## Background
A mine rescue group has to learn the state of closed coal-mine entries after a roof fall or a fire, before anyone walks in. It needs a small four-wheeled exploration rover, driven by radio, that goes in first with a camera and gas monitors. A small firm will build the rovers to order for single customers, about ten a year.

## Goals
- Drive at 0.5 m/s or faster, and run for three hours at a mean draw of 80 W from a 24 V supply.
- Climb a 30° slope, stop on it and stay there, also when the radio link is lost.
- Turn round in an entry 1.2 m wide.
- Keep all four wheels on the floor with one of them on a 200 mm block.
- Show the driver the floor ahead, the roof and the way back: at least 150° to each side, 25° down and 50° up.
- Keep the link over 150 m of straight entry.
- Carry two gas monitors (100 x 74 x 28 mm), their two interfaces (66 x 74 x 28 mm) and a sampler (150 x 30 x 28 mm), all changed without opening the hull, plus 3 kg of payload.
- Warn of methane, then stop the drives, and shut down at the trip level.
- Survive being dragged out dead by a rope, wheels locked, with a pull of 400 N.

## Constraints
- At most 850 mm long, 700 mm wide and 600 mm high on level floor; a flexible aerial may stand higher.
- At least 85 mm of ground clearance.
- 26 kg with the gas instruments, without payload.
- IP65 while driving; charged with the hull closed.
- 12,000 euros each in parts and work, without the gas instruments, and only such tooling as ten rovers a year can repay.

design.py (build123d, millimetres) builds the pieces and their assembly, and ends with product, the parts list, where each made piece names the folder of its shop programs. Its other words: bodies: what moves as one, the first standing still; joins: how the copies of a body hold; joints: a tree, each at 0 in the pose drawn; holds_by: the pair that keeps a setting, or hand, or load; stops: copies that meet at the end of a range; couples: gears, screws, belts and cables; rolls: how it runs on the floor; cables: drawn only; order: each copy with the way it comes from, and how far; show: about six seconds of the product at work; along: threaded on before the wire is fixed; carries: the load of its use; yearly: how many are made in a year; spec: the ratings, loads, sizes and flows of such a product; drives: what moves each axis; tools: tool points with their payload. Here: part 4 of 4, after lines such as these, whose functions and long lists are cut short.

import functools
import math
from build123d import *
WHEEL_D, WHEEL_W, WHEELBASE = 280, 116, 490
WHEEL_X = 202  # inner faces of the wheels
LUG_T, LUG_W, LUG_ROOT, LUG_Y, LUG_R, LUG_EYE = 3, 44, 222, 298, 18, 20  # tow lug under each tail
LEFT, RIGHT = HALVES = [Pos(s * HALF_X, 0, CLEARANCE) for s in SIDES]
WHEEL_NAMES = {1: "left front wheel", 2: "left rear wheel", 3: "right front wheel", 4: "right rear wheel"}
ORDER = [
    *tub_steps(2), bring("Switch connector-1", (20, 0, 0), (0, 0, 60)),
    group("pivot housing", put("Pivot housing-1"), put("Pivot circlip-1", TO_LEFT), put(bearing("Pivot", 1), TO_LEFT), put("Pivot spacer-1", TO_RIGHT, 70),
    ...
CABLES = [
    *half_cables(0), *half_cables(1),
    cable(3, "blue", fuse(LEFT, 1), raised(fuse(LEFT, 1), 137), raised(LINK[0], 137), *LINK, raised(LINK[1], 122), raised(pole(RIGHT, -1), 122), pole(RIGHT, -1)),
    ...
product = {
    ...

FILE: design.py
    # Rails
    #   24 V 25 A   two 12.8 V 12 Ah batteries in series through the pivot, each behind its 25 A fuse, then the main switch; 2.5 mm2
    #   24 V drives contactor to both drive boards, 2.5 mm2; a 15 A plug, 15 A fuse and 30 V suppressor on each: 6 A at rated torque, 12 A for seconds at peak
    #   24 V 3 A    control: branch fuse, the right board's power relay, then both converters, the stop circuit and both headlamps (0.2 A fuse each); 1.7 A
    #   12 V 2 A    video converter to the video transmitter, and on to camera and spot lamp
    #   5 V 4 A     logic converter through the pivot to the computer, and on to radio, compass and bus; each payload socket has a 0.5 A fuse on its drive board
    #   5 V 2 A     twice on each drive board, from the drive rail, one for each servo
    # Wheel motors, encoders and brakes (24 V 2.5 W): one eight-core flying lead each to a 40 milliohm bridge, limited to 5.9 A,
    # and the brake output on their half's drive board. A bridge's fault sets that half's brakes without software, and tells the controller.
    # Pan and tilt servos: the right board's head connectors. Headlamps: each board's lamp output.
    # Stop circuit: control rail, stop button (NC), then the contactor's coil, all four brake coils and the bridges' enable.
    # The button cuts all six drives and sets the brakes without software; on link loss or a reset of the controllers their outputs do so. Camera, computer and radio stay on.
    # The power relay is pulled in by a pulse through a capacitor as the main switch closes, and then holds itself through its own contact. Methane and low battery first warn, then stop the drives, while monitors and radio go on reporting.
    # At the trip level the rover reports its place and reading, and the right board breaks the relay's hold. It stays open
    # until the main switch is turned off and on by hand, in clean air. A dead rover is dragged out by its tow lugs.
    # Each battery is charged on its own at 14.6 V, 3.6 A at most, through the socket on its tail and a 5 A fuse. The lids stay on; the cover that bares the socket also opens the port's vents.
    "cables": CABLES,
    "order": ORDER,
    "show": [
        {"light": True, "seconds": 0.3},
        {"move": {"roll": 600, "pan": 30}, "seconds": 1.5},
        {"move": {"roll": 800, "body pivot": -10}, "seconds": 0.6},
        {"move": {"roll": 1200, "body pivot": 10}, "seconds": 1},
        {"move": {"roll": 1400, "body pivot": 0}, "seconds": 0.6},
        {"move": {"pan": 115, "tilt": 50}, "seconds": 1.9},
        {"move": {"pan": 30, "tilt": -20}, "seconds": 1.9},
    ],
    "spec": {
        "size": [2 * (WHEEL_X + WHEEL_W), WHEELBASE + WHEEL_D, 850],
        "grams": 26000,
        "volts": 24, "watts": 80, "run_hours": 3, "ip": 65,  # design aims; it is not flameproof
        "loads": [{"joint": name, "newton_metres": 20} for name in WHEEL_NAMES.values()]
                 + [{"on": "Tow lug-2", "newtons": 400, "way": [0, 1, 0], "at": list((RIGHT * Pos(0, LUG_Y + LUG_EYE / 2, -LUG_T / 2)).position)}],
    },
}
